Tenants and flat owners want to hang one framed solar panel outside a balcony, without drilling the railing or asking for a building permit. They need a solar panel bracket that one person can put up from the balcony with ordinary hand tools. It holds the panel with its long side level, leaning out at the foot to catch more sun. It arrives by parcel and stays outdoors in rain, sun and frost.

The bracket hangs from a round handrail. Below the handrail, the railing has plain vertical bars that may be touched and clamped but not altered. Nothing may come loose over the street.

| Need | Target or limit |
|---|---|
| Volume | 10,000 sets a year |
| Factory cost | at most 30 euros a set |
| Panel | 1,720 x 1,040 x 30 mm, 21 kg |
| Panel fixing | four 9 x 14 mm slots in a 2 mm frame flange; 860 to 990 mm apart up the slope, 700 to 800 mm apart along the long side |
| Panel angle | 25 to 35 degrees from vertical |
| Handrail | round, 38 to 51 mm |
| Railing bars | up to 12 mm thick, every 120 mm |
| Snow | 1.4 kN/m² of plan area |
| Wind | 25 m/s, from either side |
| Mass without panel | at most 5 kg |
| Parcel for long parts | 1,200 x 200 x 150 mm |
| Carton for loose parts | 500 mm long inside |
| Tools | one size of spanner |
| Life outdoors | 20 years |

The designer's answer:

I start with the loads. At 30 degrees from vertical, the panel covers 1.72 x 1.04 x sin 30 = 0.89 m² in plan. Snow is then 1.25 kN and the panel 0.21 kN. I round the sum up to 1.6 kN, or 800 N for each of two side frames. Wind at 25 m/s gives 0.39 kPa on 1.79 m², about 0.8 kN with a shape factor. That is 400 N of suction a frame, square to the panel.

**A frame that fits the parcel**

A welded triangle would be strong, but it is half a metre wide and the parcel is 200 mm. So I pin three straight members at their corners. With 1,000 mm between the arm's pivots, 30 degrees gives a 500 mm strut and an 866 mm upright. Three pinned sides are rigid, and the strut's hole distance sets the angle. With the strut's rear bolt out, the arm swings out 5 degrees, the strut passes the upright's end and folds against the arm, and the arm swings back. With the U-bolt removed, the folded frame is about 1,025 x 155 x 50 mm, so two go in the parcel. A strut of adjustable length would give more angles, but the brief asks for one band and the cost limit speaks for a plain strut.

For the members I compare square tube with angle. A 30 x 30 x 2 mm tube has 224 mm² of section, holds water and needs brackets at its ends. A 35 x 35 x 3 mm angle has 201 mm², drains, and laps directly on its neighbour. I take the angle, in 6061-T6 with at least 240 MPa of yield.

On every member the second flange has its inner face 17 mm from the pivots, and the neighbour must turn inside it. A square-cut arm end would reach 19 mm and jam. With its free corners rounded to 8 mm it reaches 16 mm and turns freely. The holes are 12 mm from the sawn ends, 1.5 bolt diameters.

The panel's frame loads the arm near its ends. About 200 N acts square to the arm at each fixing, up to 91 mm from a pivot: 18 N m on 0.90 cm³ at a slot is 20 MPa. The strut carries about 280 N and could be much lighter, but cutting it from the arm's profile saves a die.

**Meeting the panel's slots**

Each arm end has three slots, 28 x 9 mm, at 35 mm pitch. Carriage bolts put their heads on the panel's frame and their nuts inside the arm, and the square neck stops them turning. The neck is 5 mm long: 2 mm of panel frame and 3 mm of arm. An M12 washer lets the neck's end into its bore, so the nut also clamps when no panel is there. A neck can move 8.3 mm each way in its slot, which gives hole distances from 817 to 990 mm. The 1.8 mm gaps between neighbouring ranges are closed by the neck's play in the panel's own slots. The arm's slots lie 21.5 mm from its outer side, so that a 13 mm socket, 18 mm across its outside, passes the corner nuts.

**Holding the handrail**

A U-bolt round the handrail suits all diameters and can't lift off. Its legs are 60 mm apart, leaving 52 mm between the threads for a 51 mm rail. Two 4 N m self-locking nuts lose about 1 N m each to their nylon rings and pull 1.9 kN each. With friction of 0.2 that holds 0.75 kN, or 0.5 at 3 N m, short of the 800 N, so the upright may slip until its slots rest on the legs. If the legs share the load, each takes 400 N at 25.5 mm, or 10.2 N m. At the root of an M8 thread that is 384 MPa, or about 440 with the nut's pull, against 450 for cold-worked 304 stainless. M6 would see over 900 MPa and bend, so the legs are M8.

The nuts also bend the upright's flange over the handrail. I estimate 160 MPa there with a 6 mm flange. A 3 mm flange has a quarter of the bending resistance and would yield. So the upright gets its own die, with a 6 mm railing flange and a 3 mm side flange. Its slots have the U-bolt's 60 mm pitch, so both legs bear together. They lie 16 mm from the outer side, where the nuts clear the arm by 1 mm.

**Keeping the foot from swinging**

The U-bolts make a hinge. If the foot only leaned on the bars, suction would turn the frame with 400 N x 0.46 m = 184 N m, while the panel's weight holds 35. The foot would lift at about 11 m/s. So a crossbar goes on the balcony side of the bars, and each upright's bolt traps a bar between upright and crossbar. The crossbar is 0.58 m below the handrail, so the bolt carries (184 - 35) / 0.58, about 260 N. At 2 N m it clamps with 1.25 kN. Under snow the foot pushes on the bar with 800 N x 0.35 / 0.58, about 480 N.

The crossbar is a lipped channel in which T-shaped nuts slide, so the frames can be set to the panel without drilled positions. An 800 mm spacing needs more than the 500 mm carton allows, so there are two 450 mm halves. A 150 mm splice of the nuts' own profile joins them, with a cover plate over the mouth. The M8 x 30 crossbar bolts leave about one diameter of thread behind a 12 mm bar. With no bar they still stop 2.6 mm short of the channel's back.

**Making it**

Ten thousand sets need some 60 km of profile, which pays for four dies: arm and strut, upright, crossbar, and splice with rail nut. The angles are sawn, routed and drilled, with every slot and hole 9 mm wide. The crossbar is only sawn. Splice and nuts are drilled and tapped through 12 mm, 1.5 diameters, and tumbled. The cover is stamped from 3 mm 5052-H32. All aluminium is then anodised black, 20 micrometres, so cut edges are protected too. The U-bolt is cut from 7.14 mm rod, thread-rolled and bent cold. Both frames face the same way, so nothing is mirrored. The other bolts, the flange nuts and all washers are bought, in stainless steel; every thread is M8. The corner nuts are serrated against loosening. The crossbar bolts have a nylon patch at the tip, because at 2 N m a spring washer alone may let them turn.

**Putting it together**

The arm's top goes inside the upright with an M8 x 16 bolt. The strut goes over both lower ends, with a 3 mm spacer at the arm, where the upright's thickness is missing. Then come the panel bolts and the U-bolt. The crossbar halves slide over the splice and are bolted through the cover; the rail nuts slide in from the ends. For the parcel the U-bolts and the struts' rear bolts come out again, and for the carton the crossbar's halves come apart. On site the struts are bolted, the halves joined and the panel bolts taken out; the frames are hung first, then the crossbar is bolted on behind the bars, then the panel. Until they are bolted, frames and panel hang on safety lines from the railing. The set has two, each 3 m of 6 mm braided polyester with a breaking load of at least 5 kN. Tied short, each line holds a frame by a free slot in its upright, and later the panel by one of its upper slots. The lower panel bolts are tightened first; then one line at a time makes way for its bolt.

**Check against the brief**

- Volume: not shown. Extrusion, stamping and bought fasteners suit 10,000 sets a year, but the capacity to saw and drill 60,000 angles has to be worked out.
- Cost: not costed. The shared dies, the plain strut and the absence of mirrored parts serve it. The whole set, with saddles, clamp plates and lines, must be costed against the 30 euros before release.
- Panel size and fixing: met, 817 to 990 mm up the slope and up to 875 mm along the crossbar. The necks need slots; they won't enter round 9 mm holes. The range takes necks 8 mm wide; DIN 603 allows 8.58, so the order must set 8 as the limit. Panels with wider hole spacings don't fit.
- Angle: met, 30 degrees. Where the bars stand under the middle of a 51 mm handrail, the foot goes in and leaves about 28, or 27 where an upright stands between bars and meets the crossbar. Every 10 mm by which the saddle sets the upright out takes off 1 degree more, so it may add at most 15 mm. No other angle can be set.
- Handrail: met, 38 to 51 mm: the threads leave 52, and at 38 the nuts still have 7 mm of thread to go.
- Railing bars: met to 12 mm. Thicker ones need longer bolts. Where the foot goes in, the upright's lower end meets the bar first, and with a 15 mm saddle the crossbar bolts lose 8 mm of reach, all their thread. There the crossbar must go in the uprights' lowest slots, which leaves about 5 mm of thread, enough for 2 N m. The cover stands 3 mm proud and will meet a bar, so the crossbar bows slightly; its bolt heads must be slid into the gaps.
- Snow: missed. The arm sees 20 MPa in bending and the upright up to 100 beside the handrail (280 N x 0.185 m + 800 N x 0.049 m on 0.92 cm³), but the U-bolt comes near yield if the clamp slips. A V-shaped saddle must go between handrail and upright, with the legs through it, so that its upper face carries the load and the legs hardly bend. Its shape, its hold on the thinnest and thickest handrails and the U-bolt's reach through it have to be worked out.
- Wind: missed over part of the spacing range. It holds by calculation where the frames suit both panel and bars, as at 720 mm, six bar pitches. There, wind from the front presses the foot on its bar with (184 + 35) / 0.58, about 380 N, less than snow does. Elsewhere the crossbar must be strapped to the bars, and no strap is supplied. The set needs two clamp plates, bolted to rail nuts, that hold the crossbar to a bar wherever the uprights stand; their cost and their hold under snow have to be worked out.
- Mass: met, 4.3 kg: about 3.0 in the angles, 0.6 in crossbar and splice, 0.5 in stainless parts, 0.2 in the safety lines. That leaves 0.7 kg for the saddles and clamp plates.
- Parcel and carton: met, about 1,025 mm and 450 mm.
- Tools: met, 13 mm throughout. The U-bolt nuts must get only 3 to 4 N m and the crossbar bolts 2 on a bar plus their patch's drag, against 10 to 12 elsewhere, and the installer has to be told. A plain spanner doesn't measure this, so a torque key or a count of turns has to be worked out.
- One person, from the balcony: not shown. Handling the 21 kg panel and reaching its lower bolts, half a metre out, must be tried, and the order of work changed if either fails.
- Nothing loose over the street: to be tested. Corner and panel nuts are serrated, the U-bolt nuts have nylon rings, and the bolts into aluminium have spring washers. The crossbar bolts, at only 2 N m, need checking most. Their threads have a nylon patch, and the torque must rise by its drag, still to be measured. Nuts, washers and spanner can also drop during fitting; the set still needs a way to tether or catch them.
- Life: 20 years to be tested, above all for corrosion where the serrated nuts cut the anodising. The U-bolt's fatigue in gusts has to be calculated.

The model that follows still lacks the saddle, the clamp plates and the means to tether or catch dropped parts. All three hold up release. It also leaves out the two safety lines, which are bought cut to length.

design.py (build123d, millimetres) builds the pieces and their assembly, and ends with product, the parts list, where each made piece names the folder of its shop programs. Its other words: bodies: what moves as one, the first standing still; joints: a tree, each at 0 in the pose drawn; stops: copies that meet at the end of a range; order: each copy with the way it comes from, and how far; show: about six seconds of the product at work; stands: false if it is held, hung or bolted down; mounted: what a wall, door or bench holds; carries: the load of its use; yearly: how many are made in a year; spec: the ratings, loads, sizes and flows of such a product.

FILE: design.py
"""Balcony solar panel bracket: two bolted triangles of aluminium angle on a spliced crossbar."""
from math import cos, radians, sin, sqrt, tan

from build123d import *


# Triangle
TILT = 30  # arm from upright, fixed by the strut
ARM_SPAN = 1000  # spans are between pivots
UPRIGHT_SPAN = ARM_SPAN * cos(radians(TILT))
STRUT_SPAN = ARM_SPAN * sin(radians(TILT))
FRAME_PITCH = 720

# Angles: one extrusion for arm and strut, one for the upright
LEG = 35
WALL = 3
RAILING_FLANGE = 6  # the upright's, which the U-bolt's nuts bend over the handrail
ROOT_R = 1
EDGE_R = 0.5  # all other corners of the extrusions
GAUGE = 20  # heel to pivot on arm and strut: a free edge then turns inside its neighbour's flange
END = 12  # pivot to sawn end
CORNER_R = 8
HOLE_D = 9  # M8 clearance, ISO 273 medium; also the width of all slots
SLOT_L = 28
SLOT_COUNT = 3  # at each end
ARM_SLOT_FIRST, ARM_SLOT_PITCH = 13, 35  # from a pivot; for panel frames with the usual 9 x 14 slots, 820 to 990 apart
ARM_SLOT_Y = 21.5  # a socket on a panel nut passes the corner nuts
UPRIGHT_SLOT_LOW, UPRIGHT_SLOT_HIGH = 50, 85  # the first from the bottom pivot and from the top one
UPRIGHT_SLOT_Y = 16  # near the side flange, which takes the U-bolt's pull; the arm just passes its nuts
SLOT_SLIDE = 8  # how far the panel and crossbar bolts sit below the middle of their slots

# Crossbar: a lipped channel, open toward the uprights. On site it goes behind the railing's bars; each upright's edge
# covers a bar, and its bolt, at 2 N m, traps that bar between the two. This holds the foot against suction, 260 N a frame.
RAILING_BAR = 12  # the thickest that leaves these bolts one diameter of thread; thicker bars take longer bolts
RAIL_L = 450  # each half
RAIL_DEPTH, RAIL_H, RAIL_WALL = 26, 24, 2
RAIL_RIB_H = 28  # over the ribs along the mouth
RAIL_MOUTH, RAIL_LIP = 13, 2.5
RAIL_STEP_AT, RAIL_BACK_H = 20, 18  # the back is stepped in
RAIL_FOOT_H = 22  # over the ribs along the back
RAIL_BACK = 3
RAIL_OVERHANG = 95  # past the near upright

# Splice and rail nuts: one T-shaped bar behind the lips, which it squeezes against the splice cover or an upright
BAR_PLAY = 0.3  # a side
BAR_NOSE = 2  # stays short of the mouth's face
BAR_BODY = 10
SPLICE_L, SPLICE_PITCH = 150, 100
COVER_H, COVER_R = 18, 2
RAIL_NUT_L = 25

# Bought fasteners, all stainless A2
M8, M8_PITCH = 8, 1.25
HEX_AF, HEX_H = 13, 5.3  # ISO 4017
BOLT_L, TOP_BOLT_L, RAIL_BOLT_L = 20, 16, 30  # the top bolt ends with its nut, clear of the outermost slot
WASHER_BORE, WASHER_D, WASHER_T = 8.4, 16, 1.6  # ISO 7089
SPRING_BORE, SPRING_D, SPRING_T, SPRING_GAP = 8.1, 14.8, 2, 0.5  # DIN 127 B, pressed flat
CUP_D, CUP_H = 18, 4  # carriage bolt with a small head
NECK_H, NECK_R = 5, 1  # square neck as DIN 603: through a panel frame's 2 mm flange and the whole of the arm's
NECK_WASHER_BORE, NECK_WASHER_D, NECK_WASHER_T = 13, 24, 2.5  # ISO 7089 M12: takes the neck's end, so that the nut clamps
NUT_H, NUT_FLANGE, NUT_RIM = 8, 17.9, 1.2  # DIN 6923
LOCK_NUT_H, LOCK_RING_H = 9.4, 2.4  # DIN 6926, with a nylon ring

# U-bolt. Its self-locking nuts take 3 to 4 N m.
HANDRAIL_MIN, HANDRAIL_MAX = 38, 51  # round
U_ROD = 7.14  # 9/32 inch, the pitch diameter of its rolled M8 threads: a size up from M6, which the snow load bends
U_PITCH = HANDRAIL_MAX + M8 + 1  # the largest handrail passes between the threads; the upright's slots have this pitch, so both legs bear
U_LEG, U_THREAD_L = 66, 56
U_CHAMFER = 0.5
U_DROOP = 17  # it hangs in its slots until a handrail fills it
U_HANG = 7.5  # from the end of its slot up to the lower leg
U_PUSH = 2  # from the flange's inner face to the start of the bend
U_NUT_AT = 41  # from the start of the bend

UP = (Align.CENTER, Align.CENTER, Align.MIN)
DOWN = (Align.CENTER, Align.CENTER, Align.MAX)


def slot_places(span, first, last, pitch, y):
    """A row from each pivot."""
    return sorted((x, y) for k in range(SLOT_COUNT) for x in (first + k * pitch, span - last - k * pitch))


ARM_SLOTS = slot_places(ARM_SPAN, ARM_SLOT_FIRST, ARM_SLOT_FIRST, ARM_SLOT_PITCH, ARM_SLOT_Y)
UPRIGHT_SLOTS = slot_places(UPRIGHT_SPAN, UPRIGHT_SLOT_LOW, UPRIGHT_SLOT_HIGH, U_PITCH, UPRIGHT_SLOT_Y)
SPLICE_HOLES = [-SPLICE_PITCH / 2, SPLICE_PITCH / 2]


def mirrored(half):
    return [(y, z, EDGE_R) for y, z in half + [(y, -z) for y, z in reversed(half)]]


def angle_section(flange):
    heel = INSIDE - flange
    return [(0, heel, EDGE_R), (LEG, heel, EDGE_R), (LEG, INSIDE, EDGE_R),
            (WALL, INSIDE, ROOT_R), (WALL, heel + LEG, EDGE_R), (0, heel + LEG, EDGE_R)]


# The extrusions, as corners (y, z, radius)
INSIDE = WALL - GAUGE  # the inner face of an angle's second flange; the pivots lie at z = 0
TRACK, BACK = RAIL_H / 2 - RAIL_WALL, RAIL_BACK_H / 2  # the mouth faces -y
RAIL_SECTION = mirrored([
    (RAIL_DEPTH, RAIL_FOOT_H / 2), (RAIL_DEPTH - RAIL_WALL, RAIL_FOOT_H / 2), (RAIL_DEPTH - RAIL_WALL, BACK),
    (RAIL_STEP_AT, BACK), (RAIL_STEP_AT, RAIL_H / 2), (RAIL_LIP, RAIL_H / 2),
    (RAIL_LIP, RAIL_RIB_H / 2), (0, RAIL_RIB_H / 2), (0, RAIL_MOUTH / 2), (RAIL_LIP, RAIL_MOUTH / 2),
    (RAIL_LIP, TRACK), (RAIL_STEP_AT - RAIL_WALL, TRACK), (RAIL_STEP_AT - RAIL_WALL, BACK - RAIL_WALL),
    (RAIL_DEPTH - RAIL_BACK, BACK - RAIL_WALL)])
BODY, NOSE = TRACK - BAR_PLAY, RAIL_MOUTH / 2 - BAR_PLAY  # the shoulders that bear on the lips lie at y = 0
BAR_SECTION = mirrored([(BAR_BODY, BODY), (0, BODY), (0, NOSE), (-BAR_NOSE, NOSE)])


def profile(corners, start, end):
    """An extrusion along x, sawn at start and end."""
    with BuildPart() as length:
        with BuildSketch(Plane.YZ.offset(start)) as section:
            Polygon(*[(y, z) for y, z, _ in corners], align=None)
            for y, z, radius in corners:
                fillet(section.vertices().sort_by_distance((y, z, 0))[0], radius)
        extrude(amount=end - start, dir=(1, 0, 0))
    return length.part


def member(span, slots=(), flange=WALL):
    """A length of angle along x, its first pivot at the origin, its side flange from y = 0."""
    length = span + 2 * END
    with BuildPart() as part:
        add(profile(angle_section(flange), -END, span + END))
        # the side flange: rounded free corners and bolt holes
        with BuildSketch(Plane.XZ), Locations((span / 2, INSIDE - flange)):
            RectangleRounded(length, 2 * LEG, CORNER_R)
        extrude(amount=2 * LEG, both=True, mode=Mode.INTERSECT)
        with Locations(Plane.XZ), Locations((0, 0), (span, 0)):
            Hole(HOLE_D / 2)
        # the second flange: rounded free corners and slots
        with BuildSketch():
            with Locations((span / 2, 0)):
                RectangleRounded(length, 2 * LEG, CORNER_R)
            if slots:
                with Locations(*slots):
                    SlotOverall(SLOT_L, HOLE_D, mode=Mode.SUBTRACT)
        extrude(amount=2 * LEG, both=True, mode=Mode.INTERSECT)
    return part.part


def make_upright():
    return member(UPRIGHT_SPAN, UPRIGHT_SLOTS, RAILING_FLANGE)


def make_arm():
    return member(ARM_SPAN, ARM_SLOTS)


def make_strut():
    return member(STRUT_SPAN)


def make_crossbar_half():
    return profile(RAIL_SECTION, 0, RAIL_L)


def tapped_bar(length, holes):
    with BuildPart() as bar:
        add(profile(BAR_SECTION, -length / 2, length / 2))
        with Locations(Plane.XZ), Locations(*[(x, 0) for x in holes]):
            Hole(M8 / 2)
    return bar.part


def make_splice():
    return tapped_bar(SPLICE_L, SPLICE_HOLES)


def make_rail_nut():
    return tapped_bar(RAIL_NUT_L, [0])


def make_splice_cover():
    with BuildPart() as cover:
        with BuildSketch():
            RectangleRounded(SPLICE_L, COVER_H, COVER_R)
        extrude(amount=WALL)
        with Locations(*[(x, 0) for x in SPLICE_HOLES]):
            Hole(HOLE_D / 2)
    return cover.part


def make_u_bolt():
    """The lower leg lies on the x axis and points to -x; the bend starts at the origin."""
    with BuildPart() as bolt:
        with BuildSketch(Plane.YZ):
            Circle(U_ROD / 2)
        revolve(axis=Axis((0, 0, U_PITCH / 2), (0, -1, 0)), revolution_arc=180)
        with BuildSketch(Plane.YZ), Locations((0, 0), (0, U_PITCH)):
            Circle(U_ROD / 2)
        extrude(amount=-U_LEG)
        with BuildSketch(Plane.YZ.offset(-U_LEG)), Locations((0, 0), (0, U_PITCH)):
            Circle(M8 / 2)
        extrude(amount=U_THREAD_L)
        chamfer(bolt.edges().group_by(Axis.X)[0], U_CHAMFER)
    return bolt.part


def hexagon(height):
    """A hexagon on z = 0 with its top corners turned off."""
    with BuildPart() as head:
        with BuildSketch():
            RegularPolygon(HEX_AF / 2, 6, major_radius=False)
        extrude(amount=height)
        Cone(HEX_AF / 2 + height, HEX_AF / 2 - 0.2, height, align=UP, mode=Mode.INTERSECT)
    return head.part


def make_hex_bolt(length):
    with BuildPart() as bolt:
        add(hexagon(HEX_H))
        Cylinder(M8 / 2, length, align=DOWN)
        chamfer(bolt.edges().sort_by(Axis.Z)[0], M8_PITCH / 2)
    return bolt.part


def make_panel_bolt():
    dome = (CUP_D**2 / 4 + CUP_H**2) / (2 * CUP_H)
    with BuildPart() as bolt:
        with Locations((0, 0, CUP_H - dome)):
            Sphere(dome)
        split(bisect_by=Plane.XY)
        with BuildSketch():
            RectangleRounded(M8, M8, NECK_R)
        extrude(amount=-NECK_H)
        Cylinder(M8 / 2, BOLT_L, align=DOWN)
        chamfer(bolt.edges().sort_by(Axis.Z)[0], M8_PITCH / 2)
    return bolt.part


def make_flange_nut(height, ring=0):  # the locking teeth under the flange are left off
    with BuildPart() as nut:
        add(hexagon(height - ring))
        Cylinder(NUT_FLANGE / 2, NUT_RIM, align=UP)
        with Locations((0, 0, NUT_RIM)):
            Cone(NUT_FLANGE / 2, HEX_AF / 2 - 0.2, NUT_RIM, align=UP)
        if ring:
            Cylinder(HEX_AF / 2 - 0.5, height, align=UP)
            fillet(nut.edges().sort_by(Axis.Z)[-1], ring / 2)
        Hole(M8 / 2)
    return nut.part


def make_washer(bore, outside, thickness):
    with BuildPart() as washer:
        Cylinder(outside / 2, thickness, align=UP)
        Hole(bore / 2)
    return washer.part


def make_spring_washer():
    with BuildPart() as washer:
        Cylinder(SPRING_D / 2, SPRING_T, align=UP)
        Hole(SPRING_BORE / 2)
        with Locations(Location((SPRING_D / 2, 0, SPRING_T / 2), (30, 0, 0))):
            Box(SPRING_D, SPRING_GAP, 4 * SPRING_T, mode=Mode.SUBTRACT)
    return washer.part


# Places in one frame. Its side flanges lap strut, upright, arm toward +y; the upright's outer face is y = 0.
FRAMES = [Pos(0, k * FRAME_PITCH, 0) for k in range(2)]
REAR, TOP, FRONT = Pos(0, 0, GAUGE), Pos(0, 0, GAUGE + UPRIGHT_SPAN), Pos(-STRUT_SPAN, 0, GAUGE)
UPRIGHT = REAR * Rot(0, -90, 0)
ARM = TOP * Pos(0, WALL, 0) * Rot(0, 90 + TILT, 0)
STRUT = FRONT * Pos(0, -WALL, 0)
TO_MINUS_Y, TO_PLUS_Y, TO_MINUS_X = Rot(90, 0, 0), Rot(-90, 0, 0), Rot(0, -90, 0)
CORNERS = [(TOP, 0, 2 * WALL), (FRONT, -WALL, 2 * WALL), (REAR, -WALL, WALL)]  # pivot, outer face, inner face
CORNER_SEATS = [pivot * Pos(0, outer, 0) * TO_MINUS_Y for pivot, outer, _ in CORNERS]
CORNER_NUTS = [pivot * Pos(0, inner, 0) * TO_PLUS_Y for pivot, _, inner in CORNERS]
PANEL_SEATS = [ARM * Pos(*ARM_SLOTS[k], -GAUGE) * Pos(SLOT_SLIDE, 0, 0) * Rot(180, 0, 0) for k in (SLOT_COUNT - 1, -1)]
PANEL_WASHERS = [seat * Pos(0, 0, -WALL) * Rot(180, 0, 0) for seat in PANEL_SEATS]
RAIL_SEAT = UPRIGHT * Pos(*UPRIGHT_SLOTS[SLOT_COUNT - 1], INSIDE) * Pos(-SLOT_SLIDE, 0, 0)
RAIL_X, RAIL_Z = RAILING_FLANGE - INSIDE, RAIL_SEAT.position.Z
U_REST = Pos(-INSIDE, UPRIGHT_SLOT_Y, GAUGE + UPRIGHT_SLOTS[-2][0] - SLOT_L / 2 + U_HANG)
U_BOLT = U_REST * Rot(0, -U_DROOP, 0) * Pos(U_PUSH, 0, 0)
U_NUTS = [U_BOLT * Pos(-U_NUT_AT, 0, z) * TO_MINUS_X for z in (0, U_PITCH)]
SEAM = Pos(RAIL_X, RAIL_L - RAIL_OVERHANG, RAIL_Z) * Rot(0, 0, -90)  # where the crossbar's halves meet
RAIL_SEATS = [f * RAIL_SEAT for f in FRAMES]
SPLICE_SEATS = [SEAM * Pos(x, -WALL, 0) * TO_MINUS_Y for x in SPLICE_HOLES]

if __name__ == "__main__":
    upright, arm, strut, u_bolt = make_upright(), make_arm(), make_strut(), make_u_bolt()
    rail, splice, cover, rail_nut = make_crossbar_half(), make_splice(), make_splice_cover(), make_rail_nut()
    bolt, top_bolt, rail_bolt = make_hex_bolt(BOLT_L), make_hex_bolt(TOP_BOLT_L), make_hex_bolt(RAIL_BOLT_L)
    panel_bolt, nut, lock_nut = make_panel_bolt(), make_flange_nut(NUT_H), make_flange_nut(LOCK_NUT_H, LOCK_RING_H)
    washer, spacer = make_washer(WASHER_BORE, WASHER_D, WASHER_T), make_washer(WASHER_BORE, WASHER_D, WALL)
    neck_washer, spring_washer = make_washer(NECK_WASHER_BORE, NECK_WASHER_D, NECK_WASHER_T), make_spring_washer()
    assembly = Compound(children=[
        *[f * UPRIGHT * upright for f in FRAMES],  # Upright
        *[f * ARM * arm for f in FRAMES],  # Arm
        *[f * STRUT * strut for f in FRAMES],  # Strut
        *[f * FRONT * TO_PLUS_Y * spacer for f in FRAMES],  # Spacer
        *[f * p * washer for f in FRAMES for p in CORNER_SEATS],  # Corner washer
        *[f * CORNER_SEATS[0] * Pos(0, 0, WASHER_T) * top_bolt for f in FRAMES],  # Top bolt
        *[f * p * Pos(0, 0, WASHER_T) * bolt for f in FRAMES for p in CORNER_SEATS[1:]],  # Corner bolt
        *[f * p * nut for f in FRAMES for p in CORNER_NUTS],  # Corner nut
        *[f * p * panel_bolt for f in FRAMES for p in PANEL_SEATS],  # Panel bolt
        *[f * p * neck_washer for f in FRAMES for p in PANEL_WASHERS],  # Panel washer
        *[f * p * Pos(0, 0, NECK_WASHER_T) * nut for f in FRAMES for p in PANEL_WASHERS],  # Panel nut
        *[f * U_BOLT * u_bolt for f in FRAMES],  # U-bolt
        *[f * p * lock_nut for f in FRAMES for p in U_NUTS],  # U-bolt nut
        *[SEAM * Pos(x, 0, 0) * rail for x in (0, -RAIL_L)],  # Crossbar half
        SEAM * Pos(0, RAIL_LIP, 0) * splice,  # Splice-1
        SEAM * TO_MINUS_Y * cover,  # Splice cover-1
        *[f * Pos(RAIL_X + RAIL_LIP, UPRIGHT_SLOT_Y, RAIL_Z) * Rot(0, 0, -90) * rail_nut for f in FRAMES],  # Rail nut
        *[p * washer for p in RAIL_SEATS + SPLICE_SEATS],  # Crossbar washer
        *[p * Pos(0, 0, WASHER_T) * spring_washer for p in RAIL_SEATS + SPLICE_SEATS],  # Spring washer
        *[p * Pos(0, 0, WASHER_T + SPRING_T) * rail_bolt for p in RAIL_SEATS],  # Crossbar bolt
        *[p * Pos(0, 0, WASHER_T + SPRING_T) * bolt for p in SPLICE_SEATS],  # Splice bolt
    ])

ALLOY = "aluminium 6061-T6"
SHEET_ALLOY = "aluminium 5052-H32"
BLACK = {"material": ALLOY, "finish": "black anodised aluminium"}
A2 = {"material": "stainless steel 304", "finish": "stainless steel"}  # bolts and rod are cold-worked to class 70
X, Y, Z = Vector(1, 0, 0), Vector(0, 1, 0), Vector(0, 0, 1)
UP_ARM = Vector(sin(radians(TILT)), 0, cos(radians(TILT)))
OUTWARD = UP_ARM.cross(Y)  # square to the panel
LEGS = Vector(-cos(radians(U_DROOP)), 0, -sin(radians(U_DROOP)))  # the way the U-bolts point

# Travels. The strut's rear bolt locks the triangle; with it out, arm and strut fold for packing.
SHUT, WIDE = -TILT, 79  # the arm: flat on the upright, where no hole locks it, and over until the flanges meet
STRUT_DOWN, STRUT_UP = -49, 90 - TILT
STRUT_FREE = 5  # the arm swings out so far, and the strut's end passes the upright
PACKED = -24  # the arm, with the strut folded against it
NUT_OFF = 360 * (BOLT_L + LEG + 1) / M8_PITCH  # it leaves the thread after ten turns and is taken out of the angle
SLOT_RUN = (SLOT_L - HOLE_D) / 2  # of a round shank, each way from the middle
NECK_RUN = SLOT_RUN - (M8 / 2 - NECK_R) + sqrt((HOLE_D / 2 - NECK_R) ** 2 - (M8 / 2 - NECK_R) ** 2)  # of a square neck
U_OPEN = U_NUT_AT - U_PUSH - NUT_FLANGE / 2 * tan(radians(U_DROOP))  # until its nuts meet the upright
U_NUT_OFF = 360 * (U_NUT_AT - U_LEG) / M8_PITCH
GAP_TURNS = 360 * RAILING_BAR / M8_PITCH  # of a crossbar bolt, to let a railing's bar in
RAIL_BOLT_OFF = 360 * (RAIL_BOLT_L - SPRING_T - WASHER_T - RAILING_FLANGE) / M8_PITCH


def on_handrail(d):
    """How far the levelled U-bolt slides out for a handrail, and how far its nuts then turn."""
    draw = d - (U_PUSH + (U_PITCH - U_ROD) / 2 - RAILING_FLANGE)
    return draw / cos(radians(U_DROOP)), 360 * (U_NUT_AT - U_PUSH - draw) / M8_PITCH


def thread(male, start, end):
    return {"male": male, "d": M8, "pitch": M8_PITCH, "from": start, "to": end}


def tapped(holes):
    return [thread(False, [x, -BAR_NOSE, 0], [x, BAR_BODY, 0]) for x in holes]


def put(way, travel, *copies):
    return {"put": list(copies), "from": way, "travel": travel}


def bolt_on_crossbar(bolt, *washers):
    return [*[put(-X, 60, *[f"{name}-{k}" for k in washers]) for name in ("Crossbar washer", "Spring washer")],
            put(-X, 60, f"{bolt}-1", f"{bolt}-2")]


def both(seconds, moves):
    return {"move": {f"{side} {joint}": to for joint, to in moves.items() for side in ("near", "far")}, "seconds": seconds}

def frame_entries(n, side):
    """Bodies, joints, stops and assembly steps of one frame."""
    def joint(name, kind, on, moves, place, axis, travel, after=(), **more):
        return {"name": f"{side} {name}", "type": kind, "on": on if on == "crossbar" else f"{side} {on}", "moves": f"{side} {moves}",
                "at": (FRAMES[n - 1] * place).position, "axis": axis, "range": travel,
                "after": {f"{side} {j}": to for j, to in dict(after).items()}, **more}

    upright, arm, strut, spacer, top_bolt, u_bolt, rail, rail_nut, rail_bolt, *rail_washers = (f"{name}-{n}" for name in (
        "Upright", "Arm", "Strut", "Spacer", "Top bolt", "U-bolt", "Crossbar half", "Rail nut", "Crossbar bolt", "Crossbar washer", "Spring washer"))
    washers, nuts = ([f"Corner {name}-{3 * n - k}" for k in (2, 1, 0)] for name in ("washer", "nut"))
    bolts, panel_bolts, panel_washers, panel_nuts, u_nuts = ([f"{name}-{2 * n - k}" for k in (1, 0)] for name in (
        "Corner bolt", "Panel bolt", "Panel washer", "Panel nut", "U-bolt nut"))
    top, front, rear = zip(washers, [top_bolt, *bolts], nuts)
    bodies = {"rail nut": [rail_nut], "rail bolt": [rail_bolt], "rail washers": rail_washers,
              "frame": [upright, *top], "arm": [arm, spacer, *front], "strut": [strut],
              "lock bolt": rear[:2], "lock nut": rear[2:], "U-bolt": [u_bolt], "nut 0": u_nuts[:1], "nut 1": u_nuts[1:],
              **{f"panel fixing {k}": [panel_bolts[k], panel_washers[k], panel_nuts[k]] for k in range(2)}}

    # along the crossbar, a frame comes off the end, or its upright meets the splice cover
    to_seam, out = RAIL_L - RAIL_OVERHANG - (n - 1) * FRAME_PITCH, (-1) ** n
    off_end = to_seam - UPRIGHT_SLOT_Y + out * (RAIL_L + RAIL_NUT_L / 2)
    at_cover = to_seam - LEG / 2 + out * (SPLICE_L + LEG) / 2
    heights, fixings = [-SLOT_SLIDE - SLOT_RUN, SLOT_RUN - SLOT_SLIDE], [SLOT_SLIDE - NECK_RUN, SLOT_SLIDE + NECK_RUN]
    unbolted = {"unscrew": NUT_OFF, "unbolt": BOLT_L}
    least_slide, most_turn = on_handrail(HANDRAIL_MIN)
    joints = [
        # spacing, height, panel, tilt and fold move with their own bolts slackened; these are drawn tight
        joint("spacing", "slide", "crossbar", "rail nut", RAIL_SEAT, Y, sorted([off_end, at_cover]), comes_out=True, holds_by=[rail_nut, rail]),
        joint("back off", "screw", "rail nut", "rail bolt", RAIL_SEAT, -X, [0, RAIL_BOLT_OFF], pitch=M8_PITCH, comes_out=True),
        joint("bar gap", "slide", "rail nut", "rail washers", RAIL_SEAT, -X, [0, RAILING_BAR], {"back off": GAP_TURNS}, holds_by=[rail_washers[1], rail_bolt]),
        joint("height", "slide", "rail washers", "frame", RAIL_SEAT, Z, heights, holds_by=[rail_washers[0], upright]),
        *[joint(f"panel {k}", "slide", "arm", f"panel fixing {k}", PANEL_SEATS[k], UP_ARM, fixings, holds_by=[panel_washers[k], arm]) for k in range(2)],
        joint("tilt", "hinge", "frame", "arm", TOP, Y, [SHUT, WIDE], {**unbolted, "clamp.turn": U_DROOP, "clamp.slide": U_OPEN}, holds_by=[rear[1], upright]),
        joint("fold", "hinge", "arm", "strut", FRONT, -Y, [STRUT_DOWN, STRUT_UP], {**unbolted, "tilt": STRUT_FREE}, holds_by=[rear[1], upright]),
        joint("unbolt", "slide", "strut", "lock bolt", REAR, -Y, [0, BOLT_L], {"unscrew": NUT_OFF}, comes_out=True),
        joint("unscrew", "screw", "lock bolt", "lock nut", REAR, Y, [0, NUT_OFF], pitch=M8_PITCH, comes_out=True),
        joint("clamp", "turn-slide", "frame", "U-bolt", U_REST, -LEGS, {"slide": [0, U_OPEN], "turn": [0, U_DROOP]}, about=Y, slack=True, holds_by="hand"),
        *[joint(f"tighten {k}", "screw", "U-bolt", f"nut {k}", U_NUTS[k], -LEGS, [U_NUT_OFF, most_turn],
                {"clamp.turn": U_DROOP, "clamp.slide": least_slide}, pitch=M8_PITCH, comes_out=True) for k in range(2)]]
    stops = [{"joint": f"{side} {name}", "at": to, "between": pair} for name, to, pair in [
        ("spacing", at_cover, [upright, "Splice cover-1"]), ("tilt", SHUT, [arm, upright]), ("tilt", WIDE, [arm, upright]),
        ("fold", STRUT_UP, [strut, arm]), ("fold", STRUT_DOWN, [strut, arm]),
        ("bar gap", 0, [upright, rail]), ("bar gap", RAILING_BAR, [rail_washers[1], rail_bolt]),
        *[(f"tighten {k}", most_turn, [u_nuts[k], upright]) for k in range(2)]]]
    steps = [
        {"put": [arm]}, put(-Y, 50, upright), put(-Y, 10, top[0]), put(-Y, 30, top[1]), put(Y, 30, top[2]),
        put(-Y, 10, spacer), put(-Y, 50, strut), put(-Y, 10, front[0], rear[0]), put(-Y, 30, front[1], rear[1]), put(Y, 30, front[2], rear[2]),
        put(Y, 40, *panel_washers), put(OUTWARD, 30, *panel_bolts), put(-OUTWARD, 20, *panel_nuts),
        put(-LEGS, 90, u_bolt), put(LEGS, 30, *u_nuts)]
    return {f"{side} {name}": copies for name, copies in bodies.items()}, joints, stops, steps


BODIES, JOINTS, STOPS, STEPS = zip(frame_entries(1, "near"), frame_entries(2, "far"))
SHOW_SLIDE, SHOW_TURN = on_handrail(HANDRAIL_MAX)
HEX_BOLT = {"bought": f"ISO4017 M8x{BOLT_L}", **A2}
WASHER = {"bought": "ISO7089 M8", **A2}
NUT = {"bought": "serrated flange nut M8, DIN 6923, stainless A2", **A2, "threads": [thread(False, [0, 0, 0], [0, 0, NUT_H])]}

product = {
    "name": "Balcony solar panel bracket",
    "yearly": 10000,
    "pieces": {
        "Upright": {"folder": "upright", **BLACK},
        "Arm": {"folder": "arm", **BLACK},
        "Strut": {"folder": "strut", **BLACK},
        "Crossbar half": {"folder": "crossbar_half", **BLACK},
        "Splice": {"folder": "splice", **BLACK, "threads": tapped(SPLICE_HOLES)},
        "Splice cover": {"folder": "splice_cover", **BLACK, "material": SHEET_ALLOY},
        "Rail nut": {"folder": "rail_nut", **BLACK, "threads": tapped([0])},
        "U-bolt": {"folder": "u_bolt", **A2, "threads": [thread(True, [-U_LEG, 0, z], [U_THREAD_L - U_LEG, 0, z]) for z in (0, U_PITCH)]},
        "Corner bolt": HEX_BOLT,
        "Splice bolt": HEX_BOLT,
        "Top bolt": {"bought": f"ISO4017 M8x{TOP_BOLT_L}", **A2},
        "Crossbar bolt": {"bought": f"hexagon bolt M8 x {RAIL_BOLT_L}, ISO 4017, nylon patch at the tip, stainless A2", **A2,
                          "threads": [thread(True, [0, 0, -RAIL_BOLT_L], [0, 0, 0])]},
        "Panel bolt": {"bought": f"carriage bolt M8 x {BOLT_L}, small head, full square neck, stainless A2", **A2,
                       "threads": [thread(True, [0, 0, -BOLT_L], [0, 0, -NECK_H])]},
        "Panel washer": {"bought": "ISO7089 M12", **A2},
        "Corner washer": WASHER,
        "Crossbar washer": WASHER,
        "Spring washer": {"bought": "spring lock washer M8, DIN 127 B, stainless A2", **A2},
        "Spacer": {"bought": f"spacer washer {WASHER_BORE} x {WASHER_D} x {WALL}, stainless A2", **A2},
        "Corner nut": NUT,
        "Panel nut": NUT,
        "U-bolt nut": {"bought": "nylon-insert flange nut M8, DIN 6926, stainless A2", **A2, "threads": [thread(False, [0, 0, 0], [0, 0, LOCK_NUT_H])]}},
    "bodies": {"crossbar": ["Crossbar half-1", "Crossbar half-2", "Splice-1", "Splice cover-1"], **BODIES[0], **BODIES[1]},
    "joints": JOINTS[0] + JOINTS[1],
    "stops": STOPS[0] + STOPS[1],
    "order": [
        {"put": ["Splice-1"]}, put(-Y, 90, "Crossbar half-1"), put(Y, 90, "Crossbar half-2"),
        put(-X, 30, "Splice cover-1"), *bolt_on_crossbar("Splice bolt", 3, 4), put(-Y, 140, "Rail nut-1"), put(Y, 100, "Rail nut-2"),
        {"group": "near triangle", "steps": STEPS[0]}, put(-X, 60, "@near triangle"),
        {"group": "far triangle", "steps": STEPS[1]}, put(-X, 60, "@far triangle"), *bolt_on_crossbar("Crossbar bolt", 1, 2)],
    "show": [
        both(0.3, {"clamp.turn": U_DROOP}), both(0.5, {"clamp.slide": U_OPEN, "back off": GAP_TURNS, "unscrew": NUT_OFF}),
        both(0.3, {"unbolt": BOLT_L}), both(0.3, {"tilt": STRUT_FREE}),
        both(0.8, {"fold": STRUT_UP}), both(0.8, {"tilt": PACKED}), both(0.8, {"tilt": STRUT_FREE}), both(0.8, {"fold": 0}),
        both(0.3, {"tilt": 0}), both(0.4, {"unbolt": 0, "clamp.slide": SHOW_SLIDE, "bar gap": RAILING_BAR}),
        both(0.8, {"unscrew": 0, "tighten 0": SHOW_TURN, "tighten 1": SHOW_TURN})],
    "carries": [{"on": ["Arm-1", "Arm-2"], "newtons": 1600}],  # the panel under snow
    "stands": False,
    "mounted": ["Upright-1", "Upright-2"],  # each is clamped to the handrail by its U-bolt, and to a bar of the railing by the crossbar
    "spec": {"loads": [{"on": arm, "newtons": 400, "way": OUTWARD} for arm in ("Arm-1", "Arm-2")]},  # suction at 25 m/s
}
